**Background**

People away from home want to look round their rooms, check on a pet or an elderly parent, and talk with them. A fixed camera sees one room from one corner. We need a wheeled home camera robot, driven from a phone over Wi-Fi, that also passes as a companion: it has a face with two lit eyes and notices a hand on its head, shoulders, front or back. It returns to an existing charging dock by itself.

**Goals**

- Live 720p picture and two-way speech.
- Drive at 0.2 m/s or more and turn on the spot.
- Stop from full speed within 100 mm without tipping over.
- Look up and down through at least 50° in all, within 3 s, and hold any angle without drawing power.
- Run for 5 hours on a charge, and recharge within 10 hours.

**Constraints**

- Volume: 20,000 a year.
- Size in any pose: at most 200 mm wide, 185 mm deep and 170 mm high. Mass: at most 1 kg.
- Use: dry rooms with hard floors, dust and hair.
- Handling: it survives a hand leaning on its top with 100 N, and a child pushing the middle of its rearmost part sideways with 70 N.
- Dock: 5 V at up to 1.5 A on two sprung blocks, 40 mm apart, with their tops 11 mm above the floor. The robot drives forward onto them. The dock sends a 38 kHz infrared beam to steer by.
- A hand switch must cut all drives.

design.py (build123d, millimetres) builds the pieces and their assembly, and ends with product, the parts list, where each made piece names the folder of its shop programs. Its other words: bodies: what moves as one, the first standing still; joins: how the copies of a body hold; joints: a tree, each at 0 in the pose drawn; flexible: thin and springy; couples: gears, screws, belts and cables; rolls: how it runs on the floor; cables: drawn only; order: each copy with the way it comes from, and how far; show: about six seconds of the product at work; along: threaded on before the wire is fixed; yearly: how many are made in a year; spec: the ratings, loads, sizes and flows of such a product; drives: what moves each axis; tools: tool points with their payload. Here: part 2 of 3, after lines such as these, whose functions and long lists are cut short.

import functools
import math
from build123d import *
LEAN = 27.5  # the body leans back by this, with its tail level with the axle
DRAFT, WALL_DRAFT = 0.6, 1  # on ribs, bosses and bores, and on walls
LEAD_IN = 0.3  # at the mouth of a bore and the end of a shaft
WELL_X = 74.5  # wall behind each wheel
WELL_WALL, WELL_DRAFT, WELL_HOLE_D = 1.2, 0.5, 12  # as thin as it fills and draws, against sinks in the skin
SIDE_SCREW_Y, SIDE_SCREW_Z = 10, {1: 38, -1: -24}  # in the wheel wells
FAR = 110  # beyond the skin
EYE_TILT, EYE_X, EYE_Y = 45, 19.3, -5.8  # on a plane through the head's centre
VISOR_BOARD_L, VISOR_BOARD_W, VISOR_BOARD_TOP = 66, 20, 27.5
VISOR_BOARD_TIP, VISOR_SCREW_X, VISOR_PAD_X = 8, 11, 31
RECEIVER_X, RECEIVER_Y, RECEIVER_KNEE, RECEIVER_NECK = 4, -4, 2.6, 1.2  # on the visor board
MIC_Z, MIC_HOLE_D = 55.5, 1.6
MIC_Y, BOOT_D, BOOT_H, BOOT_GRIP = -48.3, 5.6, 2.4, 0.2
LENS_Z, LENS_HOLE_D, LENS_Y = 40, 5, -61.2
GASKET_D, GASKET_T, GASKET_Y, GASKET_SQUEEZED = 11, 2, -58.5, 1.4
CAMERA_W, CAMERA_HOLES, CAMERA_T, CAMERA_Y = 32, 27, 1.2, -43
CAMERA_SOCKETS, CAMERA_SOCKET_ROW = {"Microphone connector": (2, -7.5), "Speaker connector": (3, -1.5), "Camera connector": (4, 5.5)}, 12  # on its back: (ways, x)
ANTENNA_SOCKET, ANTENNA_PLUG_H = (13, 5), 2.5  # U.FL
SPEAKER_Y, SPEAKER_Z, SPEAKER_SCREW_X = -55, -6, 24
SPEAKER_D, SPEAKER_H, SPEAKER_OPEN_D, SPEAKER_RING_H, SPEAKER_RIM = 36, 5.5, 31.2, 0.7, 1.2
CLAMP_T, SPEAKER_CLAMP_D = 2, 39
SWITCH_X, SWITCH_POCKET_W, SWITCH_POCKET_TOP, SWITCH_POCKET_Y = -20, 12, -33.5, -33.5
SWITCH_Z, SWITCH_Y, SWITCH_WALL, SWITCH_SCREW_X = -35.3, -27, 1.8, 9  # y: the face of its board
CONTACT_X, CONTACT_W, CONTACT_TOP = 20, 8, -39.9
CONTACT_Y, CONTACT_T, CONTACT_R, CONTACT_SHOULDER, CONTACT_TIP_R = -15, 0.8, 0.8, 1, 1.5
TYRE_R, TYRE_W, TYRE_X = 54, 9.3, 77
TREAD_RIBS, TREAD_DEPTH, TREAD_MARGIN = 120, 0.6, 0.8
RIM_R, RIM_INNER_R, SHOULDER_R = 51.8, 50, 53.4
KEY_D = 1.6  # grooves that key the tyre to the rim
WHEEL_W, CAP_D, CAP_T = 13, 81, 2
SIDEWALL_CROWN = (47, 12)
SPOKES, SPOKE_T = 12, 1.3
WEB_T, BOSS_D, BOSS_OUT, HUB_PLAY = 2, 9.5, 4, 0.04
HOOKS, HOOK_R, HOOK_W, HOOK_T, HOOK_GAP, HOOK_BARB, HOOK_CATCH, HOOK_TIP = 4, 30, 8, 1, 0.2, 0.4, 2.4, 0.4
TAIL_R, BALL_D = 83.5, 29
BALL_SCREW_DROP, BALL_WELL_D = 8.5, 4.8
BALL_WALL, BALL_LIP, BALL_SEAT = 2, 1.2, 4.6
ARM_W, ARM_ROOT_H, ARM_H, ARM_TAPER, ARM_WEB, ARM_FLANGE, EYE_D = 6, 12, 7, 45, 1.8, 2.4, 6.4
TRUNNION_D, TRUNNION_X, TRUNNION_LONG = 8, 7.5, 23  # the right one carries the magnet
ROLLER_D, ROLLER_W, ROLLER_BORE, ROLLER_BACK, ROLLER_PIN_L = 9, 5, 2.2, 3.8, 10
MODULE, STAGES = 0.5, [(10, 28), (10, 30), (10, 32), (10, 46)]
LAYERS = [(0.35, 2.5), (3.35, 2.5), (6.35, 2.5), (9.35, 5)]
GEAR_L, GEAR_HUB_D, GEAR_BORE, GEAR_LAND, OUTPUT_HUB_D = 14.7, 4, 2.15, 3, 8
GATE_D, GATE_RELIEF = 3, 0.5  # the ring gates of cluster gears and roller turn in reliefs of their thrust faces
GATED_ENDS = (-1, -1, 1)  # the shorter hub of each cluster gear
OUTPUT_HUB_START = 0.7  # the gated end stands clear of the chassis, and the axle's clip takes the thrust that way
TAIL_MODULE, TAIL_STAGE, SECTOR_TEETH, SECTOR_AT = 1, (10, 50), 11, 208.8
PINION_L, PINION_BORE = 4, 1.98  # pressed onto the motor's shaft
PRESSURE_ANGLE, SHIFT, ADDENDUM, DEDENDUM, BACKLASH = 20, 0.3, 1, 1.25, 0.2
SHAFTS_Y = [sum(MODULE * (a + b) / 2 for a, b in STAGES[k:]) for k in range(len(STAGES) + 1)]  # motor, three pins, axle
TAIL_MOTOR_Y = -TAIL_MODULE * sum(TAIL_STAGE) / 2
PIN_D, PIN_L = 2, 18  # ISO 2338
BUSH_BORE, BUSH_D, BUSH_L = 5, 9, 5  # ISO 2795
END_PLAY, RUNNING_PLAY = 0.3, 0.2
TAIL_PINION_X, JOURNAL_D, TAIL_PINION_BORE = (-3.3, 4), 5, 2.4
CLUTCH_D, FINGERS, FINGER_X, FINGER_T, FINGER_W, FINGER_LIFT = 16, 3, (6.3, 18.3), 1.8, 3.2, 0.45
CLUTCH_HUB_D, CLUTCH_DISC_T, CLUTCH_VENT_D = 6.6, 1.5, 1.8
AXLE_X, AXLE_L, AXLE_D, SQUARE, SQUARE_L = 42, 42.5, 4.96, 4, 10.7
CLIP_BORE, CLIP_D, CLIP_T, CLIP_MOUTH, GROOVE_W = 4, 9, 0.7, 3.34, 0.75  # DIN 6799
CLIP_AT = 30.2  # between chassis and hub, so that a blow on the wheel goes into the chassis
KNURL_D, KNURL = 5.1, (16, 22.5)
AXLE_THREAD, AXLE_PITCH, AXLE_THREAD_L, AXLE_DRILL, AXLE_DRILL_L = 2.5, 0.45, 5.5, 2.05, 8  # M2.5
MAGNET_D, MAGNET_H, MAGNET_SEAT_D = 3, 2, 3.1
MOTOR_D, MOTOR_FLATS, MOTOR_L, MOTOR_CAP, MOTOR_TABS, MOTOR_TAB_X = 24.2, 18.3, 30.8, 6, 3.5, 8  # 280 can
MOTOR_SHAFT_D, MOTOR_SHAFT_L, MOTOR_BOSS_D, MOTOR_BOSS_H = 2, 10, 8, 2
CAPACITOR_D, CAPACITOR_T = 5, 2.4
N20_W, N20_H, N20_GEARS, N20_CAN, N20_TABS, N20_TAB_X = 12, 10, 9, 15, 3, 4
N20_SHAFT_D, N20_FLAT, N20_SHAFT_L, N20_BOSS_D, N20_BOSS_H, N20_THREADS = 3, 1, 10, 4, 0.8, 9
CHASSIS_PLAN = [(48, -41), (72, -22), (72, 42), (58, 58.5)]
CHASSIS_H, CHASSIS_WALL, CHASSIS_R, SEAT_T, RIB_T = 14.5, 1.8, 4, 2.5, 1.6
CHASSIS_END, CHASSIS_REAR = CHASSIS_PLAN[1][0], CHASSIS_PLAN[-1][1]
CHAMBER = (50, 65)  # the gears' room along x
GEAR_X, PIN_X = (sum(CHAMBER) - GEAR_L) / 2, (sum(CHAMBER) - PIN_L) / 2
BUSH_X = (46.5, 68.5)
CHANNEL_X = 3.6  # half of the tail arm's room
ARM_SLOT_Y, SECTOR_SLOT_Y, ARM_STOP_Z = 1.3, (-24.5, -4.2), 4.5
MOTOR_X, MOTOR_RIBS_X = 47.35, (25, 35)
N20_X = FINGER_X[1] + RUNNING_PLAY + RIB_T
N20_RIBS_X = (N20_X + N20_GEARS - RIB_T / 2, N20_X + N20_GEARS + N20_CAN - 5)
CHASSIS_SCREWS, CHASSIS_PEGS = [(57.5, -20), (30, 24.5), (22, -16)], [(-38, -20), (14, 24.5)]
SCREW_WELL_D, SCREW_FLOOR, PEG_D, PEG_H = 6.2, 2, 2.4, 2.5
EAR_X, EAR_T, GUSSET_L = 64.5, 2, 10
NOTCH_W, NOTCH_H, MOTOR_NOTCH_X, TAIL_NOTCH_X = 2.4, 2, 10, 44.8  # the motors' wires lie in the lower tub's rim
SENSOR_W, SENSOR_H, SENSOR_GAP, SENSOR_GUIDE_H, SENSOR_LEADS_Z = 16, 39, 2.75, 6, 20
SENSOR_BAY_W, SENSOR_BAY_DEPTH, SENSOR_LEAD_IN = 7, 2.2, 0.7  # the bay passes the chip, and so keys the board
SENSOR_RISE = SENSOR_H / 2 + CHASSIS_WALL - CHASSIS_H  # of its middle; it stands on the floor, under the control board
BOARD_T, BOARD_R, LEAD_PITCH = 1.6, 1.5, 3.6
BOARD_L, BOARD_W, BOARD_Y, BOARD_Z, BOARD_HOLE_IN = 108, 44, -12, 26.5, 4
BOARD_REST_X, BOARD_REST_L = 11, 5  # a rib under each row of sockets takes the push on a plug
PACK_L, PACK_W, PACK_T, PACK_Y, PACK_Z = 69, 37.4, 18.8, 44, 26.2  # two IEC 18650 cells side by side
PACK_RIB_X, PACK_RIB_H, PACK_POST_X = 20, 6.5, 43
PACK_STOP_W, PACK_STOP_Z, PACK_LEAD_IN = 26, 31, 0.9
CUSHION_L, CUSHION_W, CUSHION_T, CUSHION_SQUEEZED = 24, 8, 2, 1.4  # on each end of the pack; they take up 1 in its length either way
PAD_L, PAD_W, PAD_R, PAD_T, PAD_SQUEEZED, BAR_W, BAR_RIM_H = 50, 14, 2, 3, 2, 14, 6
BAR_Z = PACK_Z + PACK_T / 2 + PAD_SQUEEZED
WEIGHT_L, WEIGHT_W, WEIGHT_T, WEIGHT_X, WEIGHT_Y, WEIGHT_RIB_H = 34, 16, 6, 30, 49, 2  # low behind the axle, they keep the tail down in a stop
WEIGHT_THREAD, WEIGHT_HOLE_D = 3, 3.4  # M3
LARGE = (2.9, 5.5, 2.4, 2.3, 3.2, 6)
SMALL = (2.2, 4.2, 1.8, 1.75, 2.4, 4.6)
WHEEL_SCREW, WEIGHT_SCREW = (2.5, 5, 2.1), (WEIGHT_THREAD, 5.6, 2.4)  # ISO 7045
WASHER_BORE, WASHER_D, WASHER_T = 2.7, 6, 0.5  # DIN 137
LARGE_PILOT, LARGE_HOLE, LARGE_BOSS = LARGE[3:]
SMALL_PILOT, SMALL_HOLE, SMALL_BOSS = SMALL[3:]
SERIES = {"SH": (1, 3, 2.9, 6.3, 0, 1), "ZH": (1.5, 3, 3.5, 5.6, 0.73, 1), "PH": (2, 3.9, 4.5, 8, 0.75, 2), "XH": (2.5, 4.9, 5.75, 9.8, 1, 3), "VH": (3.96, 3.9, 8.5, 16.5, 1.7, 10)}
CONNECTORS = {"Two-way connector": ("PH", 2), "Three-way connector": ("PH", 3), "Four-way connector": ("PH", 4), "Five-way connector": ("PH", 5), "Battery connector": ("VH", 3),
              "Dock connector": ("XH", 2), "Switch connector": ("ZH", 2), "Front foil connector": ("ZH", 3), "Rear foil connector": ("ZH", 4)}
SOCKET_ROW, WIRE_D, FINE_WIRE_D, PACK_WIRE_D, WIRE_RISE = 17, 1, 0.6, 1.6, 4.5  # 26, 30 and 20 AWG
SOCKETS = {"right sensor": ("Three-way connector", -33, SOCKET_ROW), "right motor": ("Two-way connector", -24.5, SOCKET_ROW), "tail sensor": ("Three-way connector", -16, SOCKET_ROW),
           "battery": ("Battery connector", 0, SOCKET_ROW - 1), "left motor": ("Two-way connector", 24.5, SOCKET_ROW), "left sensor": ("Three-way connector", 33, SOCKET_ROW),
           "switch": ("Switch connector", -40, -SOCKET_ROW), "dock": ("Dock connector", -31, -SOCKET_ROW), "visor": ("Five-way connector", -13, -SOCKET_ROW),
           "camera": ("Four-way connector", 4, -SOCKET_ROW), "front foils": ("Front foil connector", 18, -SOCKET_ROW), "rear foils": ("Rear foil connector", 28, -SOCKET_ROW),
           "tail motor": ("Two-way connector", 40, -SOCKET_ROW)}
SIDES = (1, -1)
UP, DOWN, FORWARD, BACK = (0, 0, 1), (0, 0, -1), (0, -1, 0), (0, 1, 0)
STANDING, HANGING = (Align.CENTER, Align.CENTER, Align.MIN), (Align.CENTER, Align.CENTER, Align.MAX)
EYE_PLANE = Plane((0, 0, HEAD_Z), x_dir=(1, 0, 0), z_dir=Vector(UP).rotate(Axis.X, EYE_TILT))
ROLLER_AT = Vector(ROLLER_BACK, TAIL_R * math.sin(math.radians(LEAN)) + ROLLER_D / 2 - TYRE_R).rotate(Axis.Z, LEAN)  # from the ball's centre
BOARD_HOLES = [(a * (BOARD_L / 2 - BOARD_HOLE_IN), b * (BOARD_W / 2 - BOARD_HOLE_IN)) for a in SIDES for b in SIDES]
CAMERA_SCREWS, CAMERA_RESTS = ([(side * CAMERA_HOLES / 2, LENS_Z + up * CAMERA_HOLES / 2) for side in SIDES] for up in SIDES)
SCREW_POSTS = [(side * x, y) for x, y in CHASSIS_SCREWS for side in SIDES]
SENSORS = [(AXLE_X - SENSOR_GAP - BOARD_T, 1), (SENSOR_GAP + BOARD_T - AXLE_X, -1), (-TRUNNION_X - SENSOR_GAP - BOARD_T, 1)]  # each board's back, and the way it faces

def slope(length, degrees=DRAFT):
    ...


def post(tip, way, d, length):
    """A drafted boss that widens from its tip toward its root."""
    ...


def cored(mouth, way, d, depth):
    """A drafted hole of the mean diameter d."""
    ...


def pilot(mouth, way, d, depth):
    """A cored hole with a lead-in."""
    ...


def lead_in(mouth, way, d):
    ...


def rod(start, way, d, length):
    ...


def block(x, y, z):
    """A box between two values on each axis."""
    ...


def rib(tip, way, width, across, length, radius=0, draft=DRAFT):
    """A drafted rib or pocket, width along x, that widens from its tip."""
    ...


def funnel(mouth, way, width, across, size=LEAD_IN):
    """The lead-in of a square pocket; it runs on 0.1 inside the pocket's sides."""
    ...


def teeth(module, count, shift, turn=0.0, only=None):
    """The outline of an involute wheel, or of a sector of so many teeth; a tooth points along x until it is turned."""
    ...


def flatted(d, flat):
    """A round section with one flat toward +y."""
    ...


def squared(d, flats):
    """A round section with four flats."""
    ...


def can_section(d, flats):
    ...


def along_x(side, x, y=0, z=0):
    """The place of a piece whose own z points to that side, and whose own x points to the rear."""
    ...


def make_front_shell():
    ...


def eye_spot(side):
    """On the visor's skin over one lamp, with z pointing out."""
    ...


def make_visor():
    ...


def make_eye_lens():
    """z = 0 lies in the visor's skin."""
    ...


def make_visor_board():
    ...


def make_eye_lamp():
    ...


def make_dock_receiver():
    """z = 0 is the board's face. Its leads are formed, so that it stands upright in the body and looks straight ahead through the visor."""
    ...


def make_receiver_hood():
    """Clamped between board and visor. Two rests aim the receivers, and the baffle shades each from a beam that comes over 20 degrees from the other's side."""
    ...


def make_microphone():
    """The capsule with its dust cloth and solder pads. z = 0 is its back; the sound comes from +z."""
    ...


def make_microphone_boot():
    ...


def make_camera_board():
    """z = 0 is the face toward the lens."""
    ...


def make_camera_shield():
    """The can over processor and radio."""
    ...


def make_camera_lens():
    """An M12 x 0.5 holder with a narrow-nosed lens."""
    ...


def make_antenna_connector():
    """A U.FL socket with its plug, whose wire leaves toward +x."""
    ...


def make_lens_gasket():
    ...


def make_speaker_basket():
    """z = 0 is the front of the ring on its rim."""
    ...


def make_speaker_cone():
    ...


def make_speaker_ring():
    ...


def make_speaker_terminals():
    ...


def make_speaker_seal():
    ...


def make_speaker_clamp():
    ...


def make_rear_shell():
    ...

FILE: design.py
# Chassis: half is 1 for the upper tub and -1 for the lower

def chassis_tub(half, inset=0):
    with BuildPart() as tub:
        with BuildSketch() as plan:
            Polygon(*CHASSIS_PLAN, *[(-x, y) for x, y in CHASSIS_PLAN[::-1]], align=None)
            fillet(plan.vertices(), CHASSIS_R)
            if inset:
                offset(amount=-inset)
        extrude(plan.sketch, half * (CHASSIS_H - inset), taper=WALL_DRAFT)
    return tub.part.solid()


def sensor_slot(back, faces, half):
    """Each sensor board is pushed down through the closed chassis' roof, and a funnel leads it into the lower tub's guide."""
    x, floor = back + faces * BOARD_T / 2, CHASSIS_H - CHASSIS_WALL
    thick, wide = BOARD_T + RUNNING_PLAY, SENSOR_W + RUNNING_PLAY
    if half < 0:
        return [rib((x, 0, -floor), UP, thick, wide, floor), funnel((x, 0, SENSOR_GUIDE_H - floor), DOWN, thick, wide, SENSOR_LEAD_IN)]
    bay = rib((x + faces * (BOARD_T + SENSOR_BAY_DEPTH) / 2, 0, CHASSIS_H), DOWN, SENSOR_BAY_DEPTH, SENSOR_BAY_W, floor)
    return [rib((x, 0, CHASSIS_H), DOWN, thick, wide, floor), bay, funnel((x, 0, CHASSIS_H), DOWN, thick, wide)]


def chassis_room(half):
    """The hollow of a tub, less its bearing walls, cradles, guides and posts."""
    way, floor = (0, 0, half), CHASSIS_H - CHASSIS_WALL
    wall = lambda x, y, thick, long, short=0: rib((x, y, half * short), way, thick, long, CHASSIS_H - short)
    with BuildPart() as room:
        add(chassis_tub(half, CHASSIS_WALL))
        for side in SIDES:
            add([wall(side * x, 0, SEAT_T, 2 * FAR) for x in (CHANNEL_X + SEAT_T / 2, CHAMBER[0] - SEAT_T / 2, CHAMBER[1] + SEAT_T / 2)], mode=Mode.SUBTRACT)
            add([wall(side * x, 0, SEAT_T, 2 * BUSH_D) for x in (2 * BUSH_X[0] - CHAMBER[0] + SEAT_T / 2, CHASSIS_END - SEAT_T / 2)], mode=Mode.SUBTRACT)
            add([wall(side * x, SHAFTS_Y[0] + 2, RIB_T, MOTOR_D + 8) for x in MOTOR_RIBS_X], mode=Mode.SUBTRACT)
            add(wall(side * (MOTOR_X - MOTOR_L - RIB_T / 2 - END_PLAY), SHAFTS_Y[0], RIB_T, MOTOR_D - 8, MOTOR_BOSS_D / 2 + 1), mode=Mode.SUBTRACT)
        add(wall(TRUNNION_LONG - 0.5 - SEAT_T / 2, 0, SEAT_T, 2 * TRUNNION_D), mode=Mode.SUBTRACT)
        add([wall(x, TAIL_MOTOR_Y - 2, RIB_T, N20_W + 8) for x in N20_RIBS_X], mode=Mode.SUBTRACT)
        add(wall(N20_X - RIB_T / 2, TAIL_MOTOR_Y - 3, RIB_T, N20_W + 4), mode=Mode.SUBTRACT)
        if half < 0:
            add(rib((N20_X + N20_GEARS + N20_CAN + END_PLAY + SEAT_T, TAIL_MOTOR_Y, -3), way, 2 * SEAT_T, RIB_T, CHASSIS_H), mode=Mode.SUBTRACT)  # behind the gear motor
        for back, faces in SENSORS:
            guide = wall(back + faces * BOARD_T / 2, 0, BOARD_T + 3.4, SENSOR_W + 3.4, floor - SENSOR_GUIDE_H)
            add(guide.cut(*sensor_slot(back, faces, half)), mode=Mode.SUBTRACT)
        add([post((x, y, 0), way, SCREW_WELL_D + 2 * RIB_T if half > 0 else LARGE_BOSS, CHASSIS_H) for x, y in SCREW_POSTS], mode=Mode.SUBTRACT)
        add([post((x, y, 0), way, PEG_D + 2.4, CHASSIS_H).cut(pilot((x, y, 0), way, PEG_D + 0.2, floor)) if half > 0 else post((x, y, 0), way, PEG_D + 1.2, CHASSIS_H) for x, y in CHASSIS_PEGS], mode=Mode.SUBTRACT)
    return room.part


def chassis_seats():
    """What lies in the plane where the tubs meet."""
    seats = [rod((-TRUNNION_X, 0, 0), (1, 0, 0), TRUNNION_D + 0.15, 2 * TRUNNION_X),
             rod((TRUNNION_LONG, 0, 0), (-1, 0, 0), TRUNNION_D + 0.15 - 2 * slope(TRUNNION_LONG - ARM_W / 2 - SEAT_T - 0.5), 2 * SEAT_T)]
    for side in SIDES:
        way = (side, 0, 0)
        seats.append(rod((side * AXLE_X, 0, 0), way, BUSH_BORE + 0.8, AXLE_L))
        seats += [rod((side * (x - (BUSH_L + END_PLAY) / 2), 0, 0), way, BUSH_D, BUSH_L + END_PLAY) for x in BUSH_X]
        seats += [rod((side * (PIN_X - END_PLAY / 2), y, 0), way, PIN_D, PIN_L + END_PLAY) for y in SHAFTS_Y[1:-1]]
        seats += [rod((side * sum(CHAMBER) / 2, y, 0), (side * end, 0, 0), GATE_D + END_PLAY, (CHAMBER[1] - CHAMBER[0]) / 2 + GATE_RELIEF) for y, end in zip(SHAFTS_Y[1:-1], GATED_ENDS)]
        seats.append(rod((side * (MOTOR_X - 1), SHAFTS_Y[0], 0), way, MOTOR_BOSS_D + 0.1, 5))
        seats.append(Solid.extrude(along_x(side, MOTOR_RIBS_X[0] - 2, SHAFTS_Y[0]) * can_section(MOTOR_D + 0.1, MOTOR_FLATS).face(), Vector(way) * (MOTOR_RIBS_X[1] - MOTOR_RIBS_X[0] + 4)))
    seats += [rod((0, TAIL_MOTOR_Y, 0), (side, 0, 0), d + RUNNING_PLAY, CHANNEL_X + SEAT_T + 1) for side, d in zip(SIDES, (CLUTCH_D, JOURNAL_D))]
    seats.append(rod((0, TAIL_MOTOR_Y, 0), (1, 0, 0), N20_BOSS_D + RUNNING_PLAY, N20_X + 1))
    seats += [rib((N20_RIBS_X[0], TAIL_MOTOR_Y, side * N20_H / 2), (0, 0, -side), 2 * RIB_T, N20_W + 0.1, N20_H / 2) for side in SIDES]
    seats.append(Solid.extrude(along_x(1, N20_RIBS_X[1] - 2, TAIL_MOTOR_Y) * can_section(N20_W + 0.1, N20_H).face(), (4, 0, 0)))
    return seats


def seat_lead_ins(half):
    """Chamfers that lead the bushes and pins into a tub's seats."""
    seats = [(side * x, 0, BUSH_L, BUSH_D) for x in BUSH_X for side in SIDES] + [(side * sum(CHAMBER) / 2, y, PIN_L, PIN_D) for y in SHAFTS_Y[1:-1] for side in SIDES]
    return [funnel((x, y, 0), (0, 0, half), length + END_PLAY, d) for x, y, length, d in seats]


def wire_notches():
    places = [(MOTOR_NOTCH_X, CHASSIS_REAR), (-MOTOR_NOTCH_X, CHASSIS_REAR), (TAIL_NOTCH_X, CHASSIS_PLAN[0][1])]
    return [rib((x, y, -NOTCH_H), UP, NOTCH_W, 2.5 * CHASSIS_WALL, NOTCH_H) for x, y in places]


def chassis_ear(half, side):
    """Stands on a tub's floor, with a boss for each shell."""
    z, way = SIDE_SCREW_Z[half], (0, 0, -half)
    tip, foot = z + half * (LARGE_BOSS / 2 + 1.5), half * CHASSIS_H
    face = WELL_X - WELL_WALL - slope(SIDE_SCREW_Y, WELL_DRAFT)
    with BuildPart() as ear:
        add(rib((side * (EAR_X - EAR_T / 2), 0, tip), way, EAR_T, 2 * SIDE_SCREW_Y + LARGE_BOSS + 3, abs(tip - foot)))
        with BuildSketch(Plane.XZ) as gusset:
            Polygon((side * (EAR_X - 1), tip - half * 2), (side * (EAR_X - 1), foot), (side * (EAR_X - EAR_T - GUSSET_L), foot), align=None)
        add(rib((side * (EAR_X - GUSSET_L), 0, tip), way, 2 * GUSSET_L, RIB_T - 0.3, abs(tip - foot)) & Solid.extrude(Pos(0, -5, 0) * gusset.sketch.face(), (0, 10, 0)))
        for y in (SIDE_SCREW_Y, -SIDE_SCREW_Y):
            add(post((side * face, y, z), (-side, 0, 0), LARGE_BOSS, face - EAR_X + 0.5))
            add(pilot((side * face, y, z), (-side, 0, 0), LARGE_PILOT, face - EAR_X + 0.6), mode=Mode.SUBTRACT)
    return ear.part.solid()


def screw_wells():
    return [post((x, y, SCREW_FLOOR), UP, SCREW_WELL_D, CHASSIS_H) for x, y in SCREW_POSTS]


def arm_notch(half):
    """In the rear wall; the upper one ends at the tail's stop."""
    high = ARM_STOP_Z if half > 0 else CHASSIS_H
    return rib((0, CHASSIS_REAR, half * high), (0, 0, -half), 2 * CHANNEL_X - 0.4, 4 * CHASSIS_WALL, high)


def channel_slot(half, y0, y1):
    return block((0.2 - CHANNEL_X, CHANNEL_X - 0.2), (y0, y1), (half * (CHASSIS_H - CHASSIS_WALL - 0.5), half * (CHASSIS_H + 1)))


def make_lower_chassis():
    with BuildPart() as tub:
        add(chassis_tub(-1))
        add(chassis_room(-1), mode=Mode.SUBTRACT)
        for seat in chassis_seats():
            add(seat, mode=Mode.SUBTRACT)
        add(seat_lead_ins(-1) + wire_notches(), mode=Mode.SUBTRACT)
        add([channel_slot(-1, *SECTOR_SLOT_Y), channel_slot(-1, ARM_SLOT_Y, FAR)], mode=Mode.SUBTRACT)
        add(arm_notch(-1), mode=Mode.SUBTRACT)
        add([pilot((x, y, 0), DOWN, LARGE_PILOT, CHASSIS_H - CHASSIS_WALL) for x, y in SCREW_POSTS], mode=Mode.SUBTRACT)
        add([Solid.make_cone(PEG_D / 2, PEG_D / 2 - 0.3, PEG_H, Plane((x, y, 0))) for x, y in CHASSIS_PEGS])
        add([chassis_ear(-1, side) for side in SIDES])
        # a screw and a rib for each counterweight
        add([rod((side * WEIGHT_X, WEIGHT_Y, -CHASSIS_H), UP, WEIGHT_HOLE_D, CHASSIS_WALL) for side in SIDES], mode=Mode.SUBTRACT)
        rib_y = WEIGHT_Y - (WEIGHT_W + RIB_T + RUNNING_PLAY) / 2
        add([rib((side * WEIGHT_X, rib_y, -CHASSIS_H - WEIGHT_RIB_H), UP, WEIGHT_L, RIB_T, WEIGHT_RIB_H) for side in SIDES])
    return tub.part


def make_upper_chassis():
    with BuildPart() as tub:
        add(chassis_tub(1))
        add(chassis_room(1), mode=Mode.SUBTRACT)
        for seat in chassis_seats():
            add(seat, mode=Mode.SUBTRACT)
        add(seat_lead_ins(1), mode=Mode.SUBTRACT)
        add(channel_slot(1, *SECTOR_SLOT_Y), mode=Mode.SUBTRACT)
        add(arm_notch(1), mode=Mode.SUBTRACT)
        add(screw_wells(), mode=Mode.SUBTRACT)
        add([rod((x, y, 0), UP, LARGE_HOLE, SCREW_FLOOR) for x, y in SCREW_POSTS], mode=Mode.SUBTRACT)
        for cut in (cut for sensor in SENSORS for cut in sensor_slot(*sensor, 1)):
            add(cut, mode=Mode.SUBTRACT)
        add([chassis_ear(1, side) for side in SIDES])
        # control board
        tall = BOARD_Z - CHASSIS_H
        add([post((x, BOARD_Y + y, BOARD_Z), DOWN, SMALL_BOSS, tall).cut(pilot((x, BOARD_Y + y, BOARD_Z), DOWN, SMALL_PILOT, tall)) for x, y in BOARD_HOLES])
        add([rib((BOARD_REST_X, BOARD_Y + side * SOCKET_ROW, BOARD_Z), DOWN, RIB_T, BOARD_REST_L, tall) for side in SIDES])
        # battery cradle
        tall, saddle, room = BAR_Z - CHASSIS_H, CHASSIS_H + PACK_RIB_H, PACK_L + 2 * CUSHION_SQUEEZED
        for side in SIDES:
            add(rib((side * PACK_RIB_X, PACK_Y, saddle), DOWN, RIB_T, PACK_W + 1, saddle).cut(Pos(0, PACK_Y, PACK_Z) * make_battery(), chassis_tub(1, CHASSIS_WALL / 2)))
            stop = rib((side * ((room + RIB_T) / 2 + slope(PACK_STOP_Z - CHASSIS_H)), PACK_Y, PACK_STOP_Z), DOWN, RIB_T, PACK_STOP_W, PACK_STOP_Z - CHASSIS_H)
            add(stop.cut(funnel((0, PACK_Y, PACK_STOP_Z), DOWN, room, PACK_W, PACK_LEAD_IN)))
            add(rib((side * (PACK_POST_X - LARGE_BOSS / 2 - 1), PACK_Y, PACK_Z), DOWN, 2.5 * RIB_T, RIB_T, PACK_Z - CHASSIS_H))
            tip = (side * PACK_POST_X, PACK_Y, BAR_Z)
            add(post(tip, DOWN, LARGE_BOSS, tall))
            add([pilot(tip, DOWN, LARGE_PILOT, 9), cored((side * PACK_POST_X, PACK_Y, CHASSIS_H - CHASSIS_WALL), UP, LARGE_BOSS / 2, tall - 9)], mode=Mode.SUBTRACT)
    return tub.part


def make_counterweight():
    with BuildPart() as weight:
        Box(WEIGHT_L, WEIGHT_W, WEIGHT_T)
        Hole(WEIGHT_THREAD / 2)
    return weight.part


def make_battery():
    with BuildPart() as pack:
        with BuildSketch(Plane.YZ):
            SlotOverall(PACK_W, PACK_T)
        extrude(amount=PACK_L / 2, both=True)
        fillet(pack.edges().group_by(Axis.X)[0] + pack.edges().group_by(Axis.X)[-1], 1)
    return pack.part


def make_battery_pad():
    with BuildPart() as pad:
        with BuildSketch():
            RectangleRounded(PAD_L, PAD_W, PAD_R)
        extrude(amount=PAD_T)
    return pad.part


def make_battery_cushion():
    with BuildPart() as cushion:
        with BuildSketch():
            RectangleRounded(CUSHION_L, CUSHION_W, PAD_R)
        extrude(amount=CUSHION_T)
    return cushion.part

def make_battery_bar():
    with BuildPart() as bar:
        with BuildSketch():
            SlotCenterToCenter(2 * PACK_POST_X, BAR_W)
            with GridLocations(2 * PACK_POST_X, 0, 2, 1):
                Circle(LARGE_HOLE / 2, mode=Mode.SUBTRACT)
        extrude(amount=CLAMP_T)
        with BuildSketch(Plane.XY.offset(CLAMP_T)):
            SlotCenterToCenter(2 * PACK_POST_X, BAR_W)
            SlotCenterToCenter(2 * PACK_POST_X, BAR_W - 2 * RIB_T, mode=Mode.SUBTRACT)
        extrude(amount=BAR_RIM_H, taper=WALL_DRAFT)
    return bar.part


def socket_series(name):
    return SERIES[CONNECTORS[SOCKETS[name][0]][0]]


def socket_pins(name):
    connector, x, y = SOCKETS[name]
    pitch, ways = socket_series(name)[0], CONNECTORS[connector][1]
    return [(x + pitch * (k - (ways - 1) / 2), y) for k in range(ways)]


def make_control_board():
    with BuildPart() as board:
        with BuildSketch():
            RectangleRounded(BOARD_L, BOARD_W, BOARD_R)
            with Locations(*BOARD_HOLES):
                Circle(SMALL_HOLE / 2, mode=Mode.SUBTRACT)
            for name in SOCKETS:
                with Locations(*socket_pins(name)):
                    Circle(socket_series(name)[4] / 2, mode=Mode.SUBTRACT)
        extrude(amount=BOARD_T)
    return board.part


def make_sensor_board():
    with BuildPart() as board:
        with BuildSketch():
            RectangleRounded(SENSOR_W, SENSOR_H, BOARD_R)
        extrude(amount=BOARD_T)
    return board.part


def make_connector(series, ways):
    """A JST top-entry socket with its keyed plug."""
    pitch, ends, depth, height, hole, _ = SERIES[series]
    long = pitch * (ways - 1)
    with BuildPart() as connector:
        with Locations((0, -0.55 if hole else 0)):
            Box(long + ends, depth, 0.75 * height, align=STANDING)
            Box(long + ends - 1.3, 0.75 * depth, height, align=STANDING)
            with Locations((0, depth / 2, height / 4)):
                Box(max(long - 1, 1), depth / 4.5, height / 2, align=STANDING, mode=Mode.SUBTRACT)  # keyway
        if hole:
            with GridLocations(pitch, 0, ways, 1):
                Box(hole * 2 / 3, hole * 2 / 3, 3.4, align=HANGING)
    return connector.part


# Wheel drive

def make_motor():
    with BuildPart() as motor:
        extrude(can_section(MOTOR_D, MOTOR_FLATS), MOTOR_CAP - MOTOR_L)
        fillet(motor.faces().sort_by(Axis.Z)[-1].edges(), 0.9)
        extrude(can_section(MOTOR_D - 1, MOTOR_FLATS - 1).moved(Pos(0, 0, MOTOR_CAP - MOTOR_L)), -MOTOR_CAP)
        Cylinder(MOTOR_BOSS_D / 2, MOTOR_BOSS_H, align=STANDING)
        Cylinder(MOTOR_SHAFT_D / 2 + 0.02, 2 * MOTOR_BOSS_H + 2, mode=Mode.SUBTRACT)
        with Locations((0, 0, -MOTOR_L)):
            Cylinder(MOTOR_BOSS_D / 2, MOTOR_TABS / 2, align=HANGING)
            with GridLocations(2 * MOTOR_TAB_X, 0, 2, 1):
                Box(0.4, 2.4, MOTOR_TABS, align=HANGING)
    return motor.part


def make_motor_shaft():
    with BuildPart() as shaft:
        with Locations((0, 0, MOTOR_SHAFT_L)):
            Cylinder(MOTOR_SHAFT_D / 2, MOTOR_SHAFT_L + MOTOR_BOSS_H + 0.9, align=HANGING)
        chamfer(shaft.edges().group_by(Axis.Z)[-1], 0.2)
    return shaft.part


def make_motor_capacitor():
    """A ceramic disc whose leads reach from tag to tag."""
    with BuildPart() as capacitor:
        Cylinder(CAPACITOR_D / 2, CAPACITOR_T)
        fillet(capacitor.edges().filter_by(GeomType.CIRCLE), 1)
        Cylinder(0.25, 2 * MOTOR_TAB_X - 0.4, rotation=(0, 90, 0))
    return capacitor.part


def make_motor_pinion():
    with BuildPart() as pinion:
        extrude(teeth(MODULE, STAGES[0][0], SHIFT), PINION_L)
        add([rod((0, 0, 0), UP, PINION_BORE, PINION_L), lead_in((0, 0, 0), UP, PINION_BORE)], mode=Mode.SUBTRACT)
    return pinion.part


def make_cluster_gear(stage):
    """The wheel of one stage with the pinion of the next, on a hub that fills the gears' room."""
    (start, width), count = LAYERS[stage], STAGES[stage][1]
    end = min(sum(LAYERS[stage + 1]) + 0.25, GEAR_L - 0.25)
    with BuildPart() as gear:
        extrude(Pos(0, 0, start) * teeth(MODULE, count, -SHIFT, 180 / count), width)
        extrude(Pos(0, 0, start + width) * teeth(MODULE, STAGES[stage + 1][0], SHIFT), end - start - width)
        for root, way, length in ((start, DOWN, start), (end, UP, GEAR_L - end)):
            add(Solid.make_cone(GEAR_HUB_D / 2, GEAR_HUB_D / 2 - slope(length), length, Plane((0, 0, root), z_dir=way)))
        add(rod((0, 0, 0), UP, GEAR_BORE, GEAR_L), mode=Mode.SUBTRACT)
        mouth, way, depth = (0, UP, start) if start > GEAR_L - end else (GEAR_L, DOWN, GEAR_L - GEAR_LAND)
        add(pilot((0, 0, mouth), way, GEAR_BORE + slope(depth) + 0.02, depth), mode=Mode.SUBTRACT)  # drafted from the longer hub
    return gear.part


def make_output_gear():
    (start, width), count = LAYERS[-1], STAGES[-1][1]
    with BuildPart() as gear:
        extrude(Pos(0, 0, start) * teeth(MODULE, count, -SHIFT, 180 / count), width)
        with Locations((0, 0, start), (0, 0, start + width)):
            Cylinder(MODULE * count / 2 - 2.4, width - 2, mode=Mode.SUBTRACT)
        for way, length in ((DOWN, start + width / 2 - OUTPUT_HUB_START), (UP, GEAR_L - start - width / 2)):
            add(Solid.make_cone(OUTPUT_HUB_D / 2, OUTPUT_HUB_D / 2 - slope(length), length, Plane((0, 0, start + width / 2), z_dir=way)))
        relief = AXLE_X + KNURL[0] - GEAR_X
        add([rod((0, 0, 0), UP, KNURL_D - 0.09, GEAR_L), lead_in((0, 0, GEAR_L), DOWN, KNURL_D)], mode=Mode.SUBTRACT)  # the knurl's crests bite 0.2 more than its blank
        add(cored((0, 0, 0), UP, KNURL_D + slope(relief), relief), mode=Mode.SUBTRACT)
    return gear.part


def make_axle():
    r, edge = AXLE_D / 2, LEAD_IN
    with BuildPart() as axle:
        with BuildSketch(Plane.XZ):
            Polygon((0, 0), (r - edge, 0), (r, edge), (r, KNURL[0]), (KNURL_D / 2, KNURL[0]), (KNURL_D / 2, KNURL[1]), (r, KNURL[1]), (r, AXLE_L - edge), (r - edge, AXLE_L), (0, AXLE_L), align=None)
        revolve(axis=Axis.Z)
        with BuildSketch(Plane.XY.offset(AXLE_L)):
            Circle(KNURL_D)
            Rectangle(SQUARE, SQUARE, mode=Mode.SUBTRACT)
        extrude(amount=-SQUARE_L, mode=Mode.SUBTRACT)
        with BuildSketch(Plane.XY.offset(CLIP_AT)):
            Circle(KNURL_D)
            Circle(CLIP_BORE / 2, mode=Mode.SUBTRACT)
        extrude(amount=GROOVE_W, mode=Mode.SUBTRACT)
        add(rod((0, 0, 0), UP, MAGNET_SEAT_D, MAGNET_H), mode=Mode.SUBTRACT)
        with Locations((0, 0, AXLE_L)):
            CounterBoreHole(AXLE_DRILL / 2, AXLE_THREAD / 2, AXLE_THREAD_L, AXLE_DRILL_L)
    return axle.part


def make_axle_clip():
    """It opens toward -y."""
    with BuildPart() as clip:
        with BuildSketch():
            Circle(CLIP_D / 2)
            Circle(CLIP_BORE / 2, mode=Mode.SUBTRACT)
            with Locations((0, -CLIP_D / 2)):
                Rectangle(CLIP_MOUTH, CLIP_D, mode=Mode.SUBTRACT)
        extrude(amount=CLIP_T)
    return clip.part


def make_bush():
    with BuildPart() as bush:
        Cylinder(BUSH_D / 2, BUSH_L, align=STANDING)
        Cylinder(BUSH_BORE / 2, 3 * BUSH_L, mode=Mode.SUBTRACT)
        chamfer(bush.edges().filter_by(GeomType.CIRCLE), 0.3)
    return bush.part


def make_pin(length):
    with BuildPart() as pin:
        Cylinder(PIN_D / 2, length, align=STANDING)
        chamfer(pin.edges().filter_by(GeomType.CIRCLE), 0.2)
    return pin.part


def make_magnet():
    with BuildPart() as magnet:
        Cylinder(MAGNET_D / 2, MAGNET_H, align=STANDING)
        chamfer(magnet.edges().filter_by(GeomType.CIRCLE), 0.15)
    return magnet.part


# Wheels

WEB_TOP = WHEEL_W - CAP_T
AXLE_END = AXLE_X + AXLE_L - TYRE_X


def hub_form():
    """Rim, sidewall and web before the hub is hollowed."""
    lip = CAP_D / 2 + 0.2
    with BuildPart() as form:
        with BuildSketch(Plane.XZ):
            with BuildLine():
                Polyline((SHOULDER_R, TYRE_W + 0.4), (SHOULDER_R, TYRE_W), (RIM_R + slope(TYRE_W), TYRE_W), (RIM_R, 0), (0, 0), (0, WEB_TOP), (lip, WEB_TOP), (lip, WHEEL_W - 0.2))
                Spline((lip, WHEEL_W - 0.2), SIDEWALL_CROWN, (SHOULDER_R - 1.2, TYRE_W + 1.4), (SHOULDER_R, TYRE_W + 0.4))
            make_face()
        revolve(axis=Axis.Z)
    return form.part.solid()


def rim_keys():
    return [Solid.make_cone(KEY_D / 2, KEY_D / 2 - slope(TYRE_W), TYRE_W, Plane((RIM_R + 0.1, 0, 0))).rotate(Axis.Z, 360 * (k + 0.5) / SPOKES) for k in range(SPOKES)]


def make_wheel_hub():
    under = WEB_TOP - WEB_T
    with BuildPart() as hollow:
        with BuildSketch(Plane.XZ):
            Polygon((0, 0), (RIM_INNER_R, 0), (RIM_INNER_R - 0.2, under), (CAP_D / 2 + 2.6, WEB_TOP - 0.4), (CAP_D / 2 + 2.2, under), (0, under), align=None)
        revolve(axis=Axis.Z)
        add([rib((RIM_R / 2, 0, 1), UP, RIM_R, SPOKE_T, WEB_TOP).rotate(Axis.Z, 360 * (k + 0.5) / SPOKES) for k in range(SPOKES)], mode=Mode.SUBTRACT)
        span = 2 * HOOK_R * math.tan(math.pi / SPOKES)
        add([rib((HOOK_R + HOOK_GAP + SPOKE_T / 2, 0, HOOK_CATCH), UP, SPOKE_T, span, under).rotate(Axis.Z, 360 * k / HOOKS) for k in range(HOOKS)], mode=Mode.SUBTRACT)
    with BuildPart() as hub:
        add(hub_form())
        add(hollow.part, mode=Mode.SUBTRACT)
        add(post((0, 0, -BOSS_OUT), UP, BOSS_D, BOSS_OUT + under))
        add(rim_keys(), mode=Mode.SUBTRACT)
        # the axle's square runs right through, so that screw and washer seat on steel
        extrude(squared(AXLE_D + HUB_PLAY, SQUARE + HUB_PLAY).moved(Pos(0, 0, -BOSS_OUT)), BOSS_OUT + AXLE_END, mode=Mode.SUBTRACT)
        land = BOSS_OUT + AXLE_END - SQUARE_L + RUNNING_PLAY
        add(rod((0, 0, -BOSS_OUT), UP, AXLE_D + RUNNING_PLAY, land), mode=Mode.SUBTRACT)
        add(lead_in((0, 0, -BOSS_OUT), UP, AXLE_D + RUNNING_PLAY), mode=Mode.SUBTRACT)
        add(Solid.make_cone((AXLE_D + RUNNING_PLAY) / 2, SQUARE / 2 - 0.1, 0.6, Plane((0, 0, land - BOSS_OUT))), mode=Mode.SUBTRACT)
        with Locations((0, 0, WEB_TOP)):
            Hole(WASHER_D / 2 + 0.2, WEB_TOP - AXLE_END)
            with PolarLocations(HOOK_R - HOOK_T, HOOKS):
                Box(2 * HOOK_T + HOOK_GAP, HOOK_W + 2 * HOOK_GAP, WEB_T, align=HANGING, mode=Mode.SUBTRACT)
    return hub.part


def make_tyre():
    root, step = TYRE_R - TREAD_DEPTH, 360 / TREAD_RIBS
    spot = lambda r, angle: Vector(r, 0).rotate(Axis.Z, angle)
    with BuildPart() as tyre:
        Cylinder(root - 0.05, TREAD_MARGIN, align=STANDING)
        with BuildSketch(Plane.XY.offset(TREAD_MARGIN)):
            with BuildLine():
                for k in range(TREAD_RIBS):
                    ThreePointArc(spot(root, step * (k - 0.5)), spot(TYRE_R, step * k), spot(root, step * (k + 0.5)))
            make_face()
        extrude(amount=TYRE_W - TREAD_MARGIN)
        add(Solid.make_cone(RIM_R, RIM_R + slope(TYRE_W), TYRE_W).cut(*rim_keys()), mode=Mode.SUBTRACT)
    return tyre.part


def cap_hook():
    """Hangs from the cap's back, with its barb toward +x. The barb holds by a ramp of 45 degrees, so that a suction cup pulls the cap off."""
    inner, crest, catch, tip = HOOK_R - HOOK_T, HOOK_R + HOOK_GAP + HOOK_BARB, HOOK_CATCH - WEB_TOP, HOOK_TIP - WEB_TOP
    with BuildPart() as hook:
        with BuildSketch(Plane.XZ):
            Polygon((inner - 0.15, 0), (inner, tip), (HOOK_R - HOOK_GAP, tip), (crest, catch - HOOK_BARB - 0.15), (crest, catch - HOOK_BARB), (HOOK_R, catch + HOOK_GAP), (HOOK_R, 0), align=None)
        extrude(amount=HOOK_W, both=True)
        add(rib((HOOK_R, 0, tip), UP, 4 * HOOK_T, HOOK_W - 0.2, -tip), mode=Mode.INTERSECT)
    return hook.part.solid()


def make_wheel_cap():
    with BuildPart() as cap:
        Cylinder(CAP_D / 2, CAP_T, align=STANDING)
        fillet(cap.edges().group_by(Axis.Z)[-1], 0.5)
        with PolarLocations(0, HOOKS):
            add(cap_hook())
    return cap.part


# Tail: its pieces' own x runs along the arm, and their z along the axle

def make_tail_motor():
    end = -N20_GEARS - N20_CAN
    with BuildPart() as motor:
        Box(N20_W, N20_H, 1.5, align=HANGING)
        with Locations((0, 0, 1 - N20_GEARS)):
            Box(N20_W, N20_H, 1, align=HANGING)
        with Locations(*[(side * (N20_W / 2 - 1.1), side * (1.1 - N20_H / 2), -0.5) for side in SIDES]):
            Cylinder(1, N20_GEARS - 1, align=HANGING)
        with Locations((-1.8, -1.8, 0.8 - N20_GEARS)):
            Cylinder(2.9, 3.2, align=STANDING)
        Cylinder(N20_BOSS_D / 2, N20_BOSS_H, align=STANDING)
        Cylinder(N20_SHAFT_D / 2 + 0.03, 4, mode=Mode.SUBTRACT)
        with GridLocations(N20_THREADS, 0, 2, 1):
            Cylinder(0.8, 4, mode=Mode.SUBTRACT)
        extrude(can_section(N20_W, N20_H).moved(Pos(0, 0, -N20_GEARS)), -N20_CAN)
        with Locations((0, 0, end)):
            Cylinder(2.5, 1, align=HANGING)
            with GridLocations(2 * N20_TAB_X, 0, 2, 1):
                Box(0.4, 1.8, N20_TABS, align=HANGING)
    return motor.part


def make_tail_motor_shaft():
    with BuildPart() as shaft:
        with Locations((0, 0, -4.5)):
            Cylinder(N20_SHAFT_D / 2, N20_SHAFT_L + 4.5, align=STANDING)
        add(block((-N20_SHAFT_D, N20_SHAFT_D), (N20_FLAT, N20_SHAFT_D), (1, N20_SHAFT_L)), mode=Mode.SUBTRACT)
        with BuildSketch(Plane.XY.offset(-4.5)):  # the last gear
            Circle(3.3)
            with PolarLocations(3.5, 22):
                Rectangle(0.9, 0.5)
        extrude(amount=2.8)
    return shaft.part


def finger_flanks(inner_r):
    """The wedge of 2 x 45 degrees that bounds a clutch finger on +x."""
    apex = math.sqrt(inner_r**2 - (FINGER_W / 2) ** 2) - FINGER_W / 2
    return Wire.make_polygon([(apex, 0), (apex + CLUTCH_D / 2, -CLUTCH_D / 2), (apex + CLUTCH_D / 2, CLUTCH_D / 2)])


def clutch_finger():
    (root, tip), outer, inner = FINGER_X, CLUTCH_D / 2, CLUTCH_D / 2 - FINGER_T
    thinned, base = slope(tip - root), Plane.XY.offset(root)
    with BuildPart() as finger:
        add(Solid.make_cone(outer, outer - thinned, tip - root, base))
        add(Solid.make_cone(inner, inner + thinned, tip - root, base), mode=Mode.SUBTRACT)
        add(Solid.make_loft([Pos(0, 0, root) * finger_flanks(inner), Pos(0, 0, tip) * finger_flanks(inner + 1.5 * thinned)], ruled=True), mode=Mode.INTERSECT)
    return finger.part.solid()


def make_tail_pinion():
    """Runs in the chassis on its journal and on the disc that carries the clutch's fingers."""
    (start, end), foot = TAIL_PINION_X, -CHANNEL_X - SEAT_T
    with BuildPart() as pinion:
        extrude(Pos(0, 0, start) * teeth(TAIL_MODULE, TAIL_STAGE[0], SHIFT, 180 / TAIL_STAGE[0]), end - start)
        add([rod((0, 0, foot), UP, JOURNAL_D, start - foot), rod((0, 0, end), UP, CLUTCH_D, FINGER_X[0] - end)])
        with PolarLocations(0, FINGERS):
            add(clutch_finger())
        add(post((0, 0, foot), UP, TAIL_PINION_BORE, FINGER_X[0] - foot), mode=Mode.SUBTRACT)
    return pinion.part


def make_clutch_hub():
    """z = 0 is the face toward the gear motor. The fingers find a notch in every sixth of a turn."""
    length, grip = FINGER_X[1] - FINGER_X[0] - RUNNING_PLAY, N20_SHAFT_L - RIB_T + END_PLAY
    floor = CLUTCH_D / 2 - FINGER_T + slope(length - CLUTCH_DISC_T)
    notch = Face(finger_flanks(floor)).cut(Face(Wire.make_circle(floor)))
    with BuildPart() as hub:
        with BuildSketch():
            Circle(floor + FINGER_LIFT)
            with PolarLocations(0, 2 * FINGERS):
                add(notch, mode=Mode.SUBTRACT)
        extrude(amount=CLUTCH_DISC_T)
        add(post((0, 0, length), DOWN, CLUTCH_HUB_D, length - CLUTCH_DISC_T))
        extrude(flatted(N20_SHAFT_D + 0.05, N20_FLAT + 0.03), grip, mode=Mode.SUBTRACT)
        add([post((0, 0, length), DOWN, CLUTCH_VENT_D, length - grip), lead_in((0, 0, 0), UP, N20_SHAFT_D)], mode=Mode.SUBTRACT)
    return hub.part


def make_tail_arm():
    pocket, rim = (ARM_W - ARM_WEB) / 2, ARM_WEB
    with BuildSketch() as spine:
        half = [(0, ARM_ROOT_H / 2), (ARM_TAPER, ARM_H / 2), (TAIL_R, ARM_H / 2)]
        Polygon(*[(x, -y) for x, y in half], *half[::-1], align=None)
    with BuildSketch() as outline:
        add(spine.sketch)
        add(teeth(TAIL_MODULE, TAIL_STAGE[1], -SHIFT, SECTOR_AT, SECTOR_TEETH))
        Circle(ARM_ROOT_H / 2 + 0.2)
        with Locations((TAIL_R, (ARM_H / 2 - EYE_D / 2 - BALL_SCREW_DROP) / 2)):
            SlotCenterToCenter(BALL_SCREW_DROP + ARM_H / 2 - EYE_D / 2, EYE_D - 3, rotation=90)
        with Locations((TAIL_R, -BALL_SCREW_DROP)):
            Circle(EYE_D / 2)
            Circle(SMALL_HOLE / 2, mode=Mode.SUBTRACT)
    with BuildSketch() as pockets:
        offset(spine.sketch, -ARM_FLANGE)
        with BuildLine():
            span = 360 * (SECTOR_TEETH - 2) / TAIL_STAGE[1]
            apex = Vector(rim * 1.5, 0).rotate(Axis.Z, SECTOR_AT)
            arc = CenterArc((0, 0), TAIL_MODULE * TAIL_STAGE[1] / 2 - 3.6, SECTOR_AT - span / 2, span)
            Polyline(arc @ 0, apex, arc @ 1)
        make_face()
        Circle(TRUNNION_D / 2 + 0.6, mode=Mode.SUBTRACT)
    with BuildPart() as arm:
        extrude(outline.sketch, ARM_W / 2, both=True)
        for side in SIDES:
            extrude(pockets.sketch.moved(Pos(0, 0, side * ARM_W / 2)), pocket, dir=(0, 0, -side), mode=Mode.SUBTRACT)
        for side, reach in ((1, TRUNNION_LONG), (-1, TRUNNION_X)):
            add(Solid.make_cone(TRUNNION_D / 2, TRUNNION_D / 2 - slope(reach - ARM_W / 2), reach - ARM_W / 2, Plane((0, 0, side * ARM_W / 2), z_dir=(0, 0, side))))
        chamfer(arm.edges().group_by(Axis.Z)[0] + arm.edges().group_by(Axis.Z)[-1], LEAD_IN)
        add(rod((0, 0, -TRUNNION_X), UP, MAGNET_SEAT_D, MAGNET_H), mode=Mode.SUBTRACT)
        add(cored((0, 0, TRUNNION_LONG), DOWN, TRUNNION_D - 2 * rim, TRUNNION_LONG + TRUNNION_X - MAGNET_H - rim), mode=Mode.SUBTRACT)
    return arm.part


def ball(inset=0):
    return Solid.make_sphere(BALL_D / 2 - inset, Plane((0, 0, 0), x_dir=(-1, 0, 0), z_dir=(0, 1, 0)))


def ball_well():
    return post((0, -BALL_SCREW_DROP, BALL_SEAT), UP, BALL_WELL_D, BALL_D / 2)


def ball_notches():
    """The room of the arm and that of the roller."""
    return [block((-BALL_D * 0.6, -BALL_D / 4), (-ARM_H / 2 - 0.1, ARM_H / 2 + 0.1), (-ARM_W / 2, ARM_W / 2)),
            rod(ROLLER_AT - Vector(0, 0, ROLLER_W / 2 + 0.2), UP, ROLLER_D + 0.8, ROLLER_W + 0.4)]


def ball_half(side):
    """Half of the ball, with its bosses and its notches for arm and roller."""
    way = (0, 0, side)
    with BuildPart() as half:
        add(ball())
        split(bisect_by=Plane.XY, keep=Keep.TOP if side > 0 else Keep.BOTTOM)
        bosses = [post((0, -BALL_SCREW_DROP, side * ARM_W / 2), way, BALL_WELL_D + 2.6 if side > 0 else SMALL_BOSS, BALL_D / 2),
                  post(ROLLER_AT + Vector(way) * (ROLLER_W / 2 + 0.2), way, PIN_D + 2.2, BALL_D / 2)]
        add(ball(BALL_WALL).cut(*bosses), mode=Mode.SUBTRACT)
        if side > 0:
            Cylinder(BALL_D / 2 - BALL_WALL / 2, BALL_LIP + RUNNING_PLAY, align=STANDING, mode=Mode.SUBTRACT)
        else:
            with BuildSketch():
                Circle(BALL_D / 2 - BALL_WALL / 2 - 0.1)
                Circle(BALL_D / 2 - BALL_WALL, mode=Mode.SUBTRACT)
            extrude(amount=BALL_LIP)
        add(ball_notches(), mode=Mode.SUBTRACT)
        with Locations(ROLLER_AT):
            Cylinder(PIN_D / 2, ROLLER_PIN_L + END_PLAY, mode=Mode.SUBTRACT)
    return half.part


def make_left_tail_half():
    with BuildPart() as half:
        add(ball_half(1))
        add(ball_well(), mode=Mode.SUBTRACT)
        add(rod((0, -BALL_SCREW_DROP, ARM_W / 2), UP, SMALL_HOLE, BALL_SEAT), mode=Mode.SUBTRACT)
        add(rod(ROLLER_AT, UP, GATE_D + END_PLAY, ROLLER_W / 2 + RUNNING_PLAY + GATE_RELIEF), mode=Mode.SUBTRACT)
    return half.part


def make_right_tail_half():
    with BuildPart() as half:
        add(ball_half(-1))
        add(pilot((0, -BALL_SCREW_DROP, -ARM_W / 2), DOWN, SMALL_PILOT, 6.2), mode=Mode.SUBTRACT)
    return half.part


def make_tail_roller():
    r, w = ROLLER_D / 2, ROLLER_W / 2
    with BuildPart() as roller:
        with BuildSketch(Plane.XZ):
            with BuildLine():
                Polyline((r - 0.7, w), (ROLLER_BORE / 2, w), (ROLLER_BORE / 2, -w), (r - 0.7, -w))
                ThreePointArc((r - 0.7, -w), (r, 0), (r - 0.7, w))
            make_face()
        revolve(axis=Axis.Z)
        add(lead_in((0, 0, -w), UP, ROLLER_BORE), mode=Mode.SUBTRACT)
    return roller.part


# Screws

def make_screw(sizes, length, point=0.8):
    """A pan head with a cross recess; point is the length of its tip in diameters."""
    d, head_d, head_h = sizes[:3]
    with BuildPart() as screw:
        with BuildSketch(Plane.XZ):
            with BuildLine():
                Polyline((head_d / 2, 0.55 * head_h), (head_d / 2, 0), (d / 2, 0), (d / 2, point * d - length), (d / 2 - point * d / 2, -length), (0, -length), (0, head_h), (head_d / 4, head_h))
                TangentArc((head_d / 4, head_h), (head_d / 2, 0.55 * head_h), tangent=(1, 0))
            make_face()
        revolve(axis=Axis.Z)
        with Locations((0, 0, head_h)), PolarLocations(0, 2, angular_range=180):
            Box(0.55 * head_d, 0.14 * head_d, 0.6 * head_h, align=HANGING, mode=Mode.SUBTRACT)
    return screw.part


def make_wave_washer():
    """Drawn flat, as the screw presses it."""
    with BuildPart() as washer:
        Cylinder(WASHER_D / 2, WASHER_T, align=STANDING)
        Cylinder(WASHER_BORE / 2, WASHER_T, align=STANDING, mode=Mode.SUBTRACT)
    return washer.part


# Places in the product

BODY = Pos(0, 0, TYRE_R) * Rot(-LEAN, 0, 0)
REAR = BODY * Rot(0, 0, 180)
EYES = EYE_PLANE.location * Pos(0, EYE_Y, 0)
TAIL = BODY * along_x(1, 0)
BALL = TAIL * Pos(TAIL_R, 0, 0)
SPEAKER_PLACE = Pos(0, SPEAKER_Y, SPEAKER_Z) * Rot(90, 0, 180)
SWITCH_PLACE = Pos(SWITCH_X, SWITCH_Y, SWITCH_Z) * Rot(90, 0, 0)
SENSOR_PLACES = [along_x(faces, faces * back, 0, SENSOR_RISE) * Rot(0, 0, 90 - 90 * faces) for back, faces in SENSORS]
CONTACT_PLACES = [Pos(side * CONTACT_X, CONTACT_Y, CONTACT_TOP - CONTACT_T) * Rot(0, 0, 90) for side in SIDES]
CAMERA_BACK = CAMERA_Y + CAMERA_T


def upright(x, y, z):
    return BODY * Pos(x, y, z)


def to_front(x, y, z):
    return upright(x, y, z) * Rot(90, 0, 0)


def to_rear(x, y, z):
    return upright(x, y, z) * Rot(-90, 0, 0)


def across(side, x, y=0, z=0):
    return BODY * along_x(side, x, y, z)


def connectors(name):
    """Every copy of one connector, in its place."""
    if name in CAMERA_SOCKETS:
        ways, x = CAMERA_SOCKETS[name]
        return [to_rear(x, CAMERA_BACK, LENS_Z + CAMERA_SOCKET_ROW) * make_connector("SH", ways)]
    return [upright(x, BOARD_Y + y, BOARD_Z + BOARD_T) * make_connector(*CONNECTORS[name]) for connector, x, y in SOCKETS.values() if connector == name]


if __name__ == "__main__":
    hub, tyre, cap, axle, bush, magnet = make_wheel_hub(), make_tyre(), make_wheel_cap(), make_axle(), make_bush(), make_magnet()
    motor, shaft, pinion, output_gear, pin = make_motor(), make_motor_shaft(), make_motor_pinion(), make_output_gear(), make_pin(PIN_L)
    large_screw, small_screw = make_screw(LARGE, 9.5), make_screw(SMALL, 6.5)
    assembly = Compound(children=[
        TAIL * make_tail_arm(),  # Tail arm-1
        BALL * make_left_tail_half(),  # Left tail half-1
        BALL * make_right_tail_half(),  # Right tail half-1
        BALL * Pos(ROLLER_AT) * make_tail_roller(),  # Tail roller-1
        BALL * Pos(ROLLER_AT) * Pos(0, 0, -ROLLER_PIN_L / 2) * make_pin(ROLLER_PIN_L),  # Roller pin-1
        BALL * Pos(0, -BALL_SCREW_DROP, BALL_SEAT) * make_screw(SMALL, 13),  # Tail screw-1
        BODY * make_lower_chassis(),  # Lower chassis-1
        *[upright(side * WEIGHT_X, WEIGHT_Y, -CHASSIS_H - WEIGHT_T / 2) * make_counterweight() for side in SIDES],  # Counterweight
        *[upright(side * WEIGHT_X, WEIGHT_Y, CHASSIS_WALL - CHASSIS_H) * make_screw(WEIGHT_SCREW, 6, 0.2) for side in SIDES],  # Weight screw
        BODY * make_upper_chassis(),  # Upper chassis-1
        *[upright(x, y, SCREW_FLOOR) * large_screw for x, y in SCREW_POSTS],  # Chassis screw
        across(-1, -N20_X, TAIL_MOTOR_Y) * make_tail_motor(),  # Tail motor-1
        across(-1, -N20_X, TAIL_MOTOR_Y) * make_tail_motor_shaft(),  # Tail motor shaft-1
        across(-1, -FINGER_X[1], TAIL_MOTOR_Y) * make_clutch_hub(),  # Clutch hub-1
        across(1, 0, TAIL_MOTOR_Y) * make_tail_pinion(),  # Tail pinion-1
        *[across(side, MOTOR_X, SHAFTS_Y[0]) * motor for side in SIDES],  # Wheel motor
        *[across(side, MOTOR_X, SHAFTS_Y[0]) * shaft for side in SIDES],  # Wheel motor shaft
        *[across(side, MOTOR_X - MOTOR_L - MOTOR_TABS + 0.3, SHAFTS_Y[0]) * make_motor_capacitor() for side in SIDES],  # Motor capacitor
        *[across(side, GEAR_X, SHAFTS_Y[0]) * pinion for side in SIDES],  # Motor pinion
        *[across(side, GEAR_X, SHAFTS_Y[1]) * make_cluster_gear(0) for side in SIDES],  # First gear
        *[across(side, GEAR_X, SHAFTS_Y[2]) * make_cluster_gear(1) for side in SIDES],  # Second gear
        *[across(side, GEAR_X, SHAFTS_Y[3]) * make_cluster_gear(2) for side in SIDES],  # Third gear
        *[across(side, PIN_X, y) * pin for y in SHAFTS_Y[1:-1] for side in SIDES],  # Gear pin
        *[across(side, GEAR_X) * output_gear for side in SIDES],  # Output gear
        *[across(side, AXLE_X) * axle for side in SIDES],  # Axle
        *[across(side, AXLE_X + CLIP_AT + GROOVE_W - CLIP_T) * make_axle_clip() for side in SIDES],  # Axle clip
        *[across(side, x - BUSH_L / 2) * bush for x in BUSH_X for side in SIDES],  # Bush
        *[place * magnet for place in (across(1, AXLE_X), across(-1, AXLE_X), TAIL * Pos(0, 0, -TRUNNION_X))],  # Magnet
        *[BODY * place * make_sensor_board() for place in SENSOR_PLACES],  # Sensor board
        *[across(side, TYRE_X) * hub for side in SIDES],  # Wheel hub
        *[across(side, TYRE_X) * tyre for side in SIDES],  # Tyre
        *[across(side, AXLE_X + AXLE_L) * make_wave_washer() for side in SIDES],  # Wave washer
        *[across(side, AXLE_X + AXLE_L + WASHER_T) * make_screw(WHEEL_SCREW, 5, 0.2) for side in SIDES],  # Wheel screw
        *[across(side, TYRE_X + WEB_TOP) * cap for side in SIDES],  # Wheel cap
        upright(0, PACK_Y, PACK_Z) * make_battery(),  # Battery-1
        *[across(side, PACK_L / 2, PACK_Y, PACK_Z) * make_battery_cushion() for side in SIDES],  # Battery cushion
        upright(0, PACK_Y, BAR_Z - PAD_T) * make_battery_pad(),  # Battery pad-1
        upright(0, PACK_Y, BAR_Z) * make_battery_bar(),  # Battery bar-1
        *[upright(side * PACK_POST_X, PACK_Y, BAR_Z + CLAMP_T) * large_screw for side in SIDES],  # Bar screw
        upright(0, BOARD_Y, BOARD_Z) * make_control_board(),  # Control board-1
        *[upright(x, BOARD_Y + y, BOARD_Z + BOARD_T) * small_screw for x, y in BOARD_HOLES],  # Board screw
        *connectors("Two-way connector"),  # Two-way connector
        *connectors("Three-way connector"),  # Three-way connector
        *connectors("Four-way connector"),  # Four-way connector
        *connectors("Five-way connector"),  # Five-way connector
        *connectors("Battery connector"),  # Battery connector
        *connectors("Dock connector"),  # Dock connector
        *connectors("Switch connector"),  # Switch connector
        *connectors("Front foil connector"),  # Front foil connector
        *connectors("Rear foil connector"),  # Rear foil connector

        BODY * make_front_shell(),  # Front shell-1
        REAR * make_rear_shell(),  # Rear shell-1
        *[across(side, WELL_X, y, z) * large_screw for y in (-SIDE_SCREW_Y, SIDE_SCREW_Y) for z in SIDE_SCREW_Z.values() for side in SIDES],  # Shell screw
        BODY * EYE_PLANE.location * make_visor(),  # Visor-1
        *[BODY * EYE_PLANE.location * eye_spot(side).location * make_eye_lens() for side in SIDES],  # Eye lens
        BODY * EYES * Pos(0, 0, VISOR_BOARD_TOP - BOARD_T) * make_visor_board(),  # Visor board-1
        *[BODY * EYES * Pos(side * EYE_X, 0, VISOR_BOARD_TOP) * make_eye_lamp() for side in SIDES],  # Eye lamp
        BODY * EYES * Pos(0, 0, VISOR_BOARD_TOP) * make_receiver_hood(),  # Receiver hood-1
        *[BODY * EYES * Pos(side * RECEIVER_X, RECEIVER_Y, VISOR_BOARD_TOP) * make_dock_receiver() for side in SIDES],  # Dock receiver
        *[BODY * EYES * Pos(side * VISOR_SCREW_X, 0, VISOR_BOARD_TOP - BOARD_T) * Rot(180, 0, 0) * make_screw(SMALL, 9.5) for side in SIDES],  # Visor screw
        to_front(0, MIC_Y + BOOT_H, MIC_Z) * make_microphone(),  # Microphone-1
        to_rear(0, MIC_Y, MIC_Z) * make_microphone_boot(),  # Microphone boot-1
        to_front(0, CAMERA_Y, LENS_Z) * make_camera_board(),  # Camera board-1
        to_front(0, CAMERA_Y, LENS_Z) * make_camera_shield(),  # Camera shield-1
        to_front(0, CAMERA_Y, LENS_Z) * make_camera_lens(),  # Camera lens-1
        *connectors("Microphone connector"),  # Microphone connector
        *connectors("Speaker connector"),  # Speaker connector
        *connectors("Camera connector"),  # Camera connector
        to_rear(ANTENNA_SOCKET[0], CAMERA_BACK, LENS_Z + ANTENNA_SOCKET[1]) * make_antenna_connector(),  # Antenna connector-1
        to_rear(0, GASKET_Y, LENS_Z) * make_lens_gasket(),  # Lens gasket-1
        *[to_rear(x, CAMERA_BACK, z) * small_screw for x, z in CAMERA_SCREWS],  # Camera screw
        BODY * SPEAKER_PLACE * make_speaker_basket(),  # Speaker-1
        BODY * SPEAKER_PLACE * make_speaker_cone(),  # Speaker cone-1
        BODY * SPEAKER_PLACE * make_speaker_ring(),  # Speaker ring-1
        BODY * SPEAKER_PLACE * make_speaker_terminals(),  # Speaker terminals-1
        BODY * SPEAKER_PLACE * make_speaker_seal(),  # Speaker seal-1
        to_rear(0, SPEAKER_Y + SPEAKER_RIM, SPEAKER_Z) * make_speaker_clamp(),  # Speaker clamp-1
        *[to_rear(side * SPEAKER_SCREW_X, SPEAKER_Y + SPEAKER_RIM + CLAMP_T, SPEAKER_Z) * small_screw for side in SIDES],  # Speaker screw
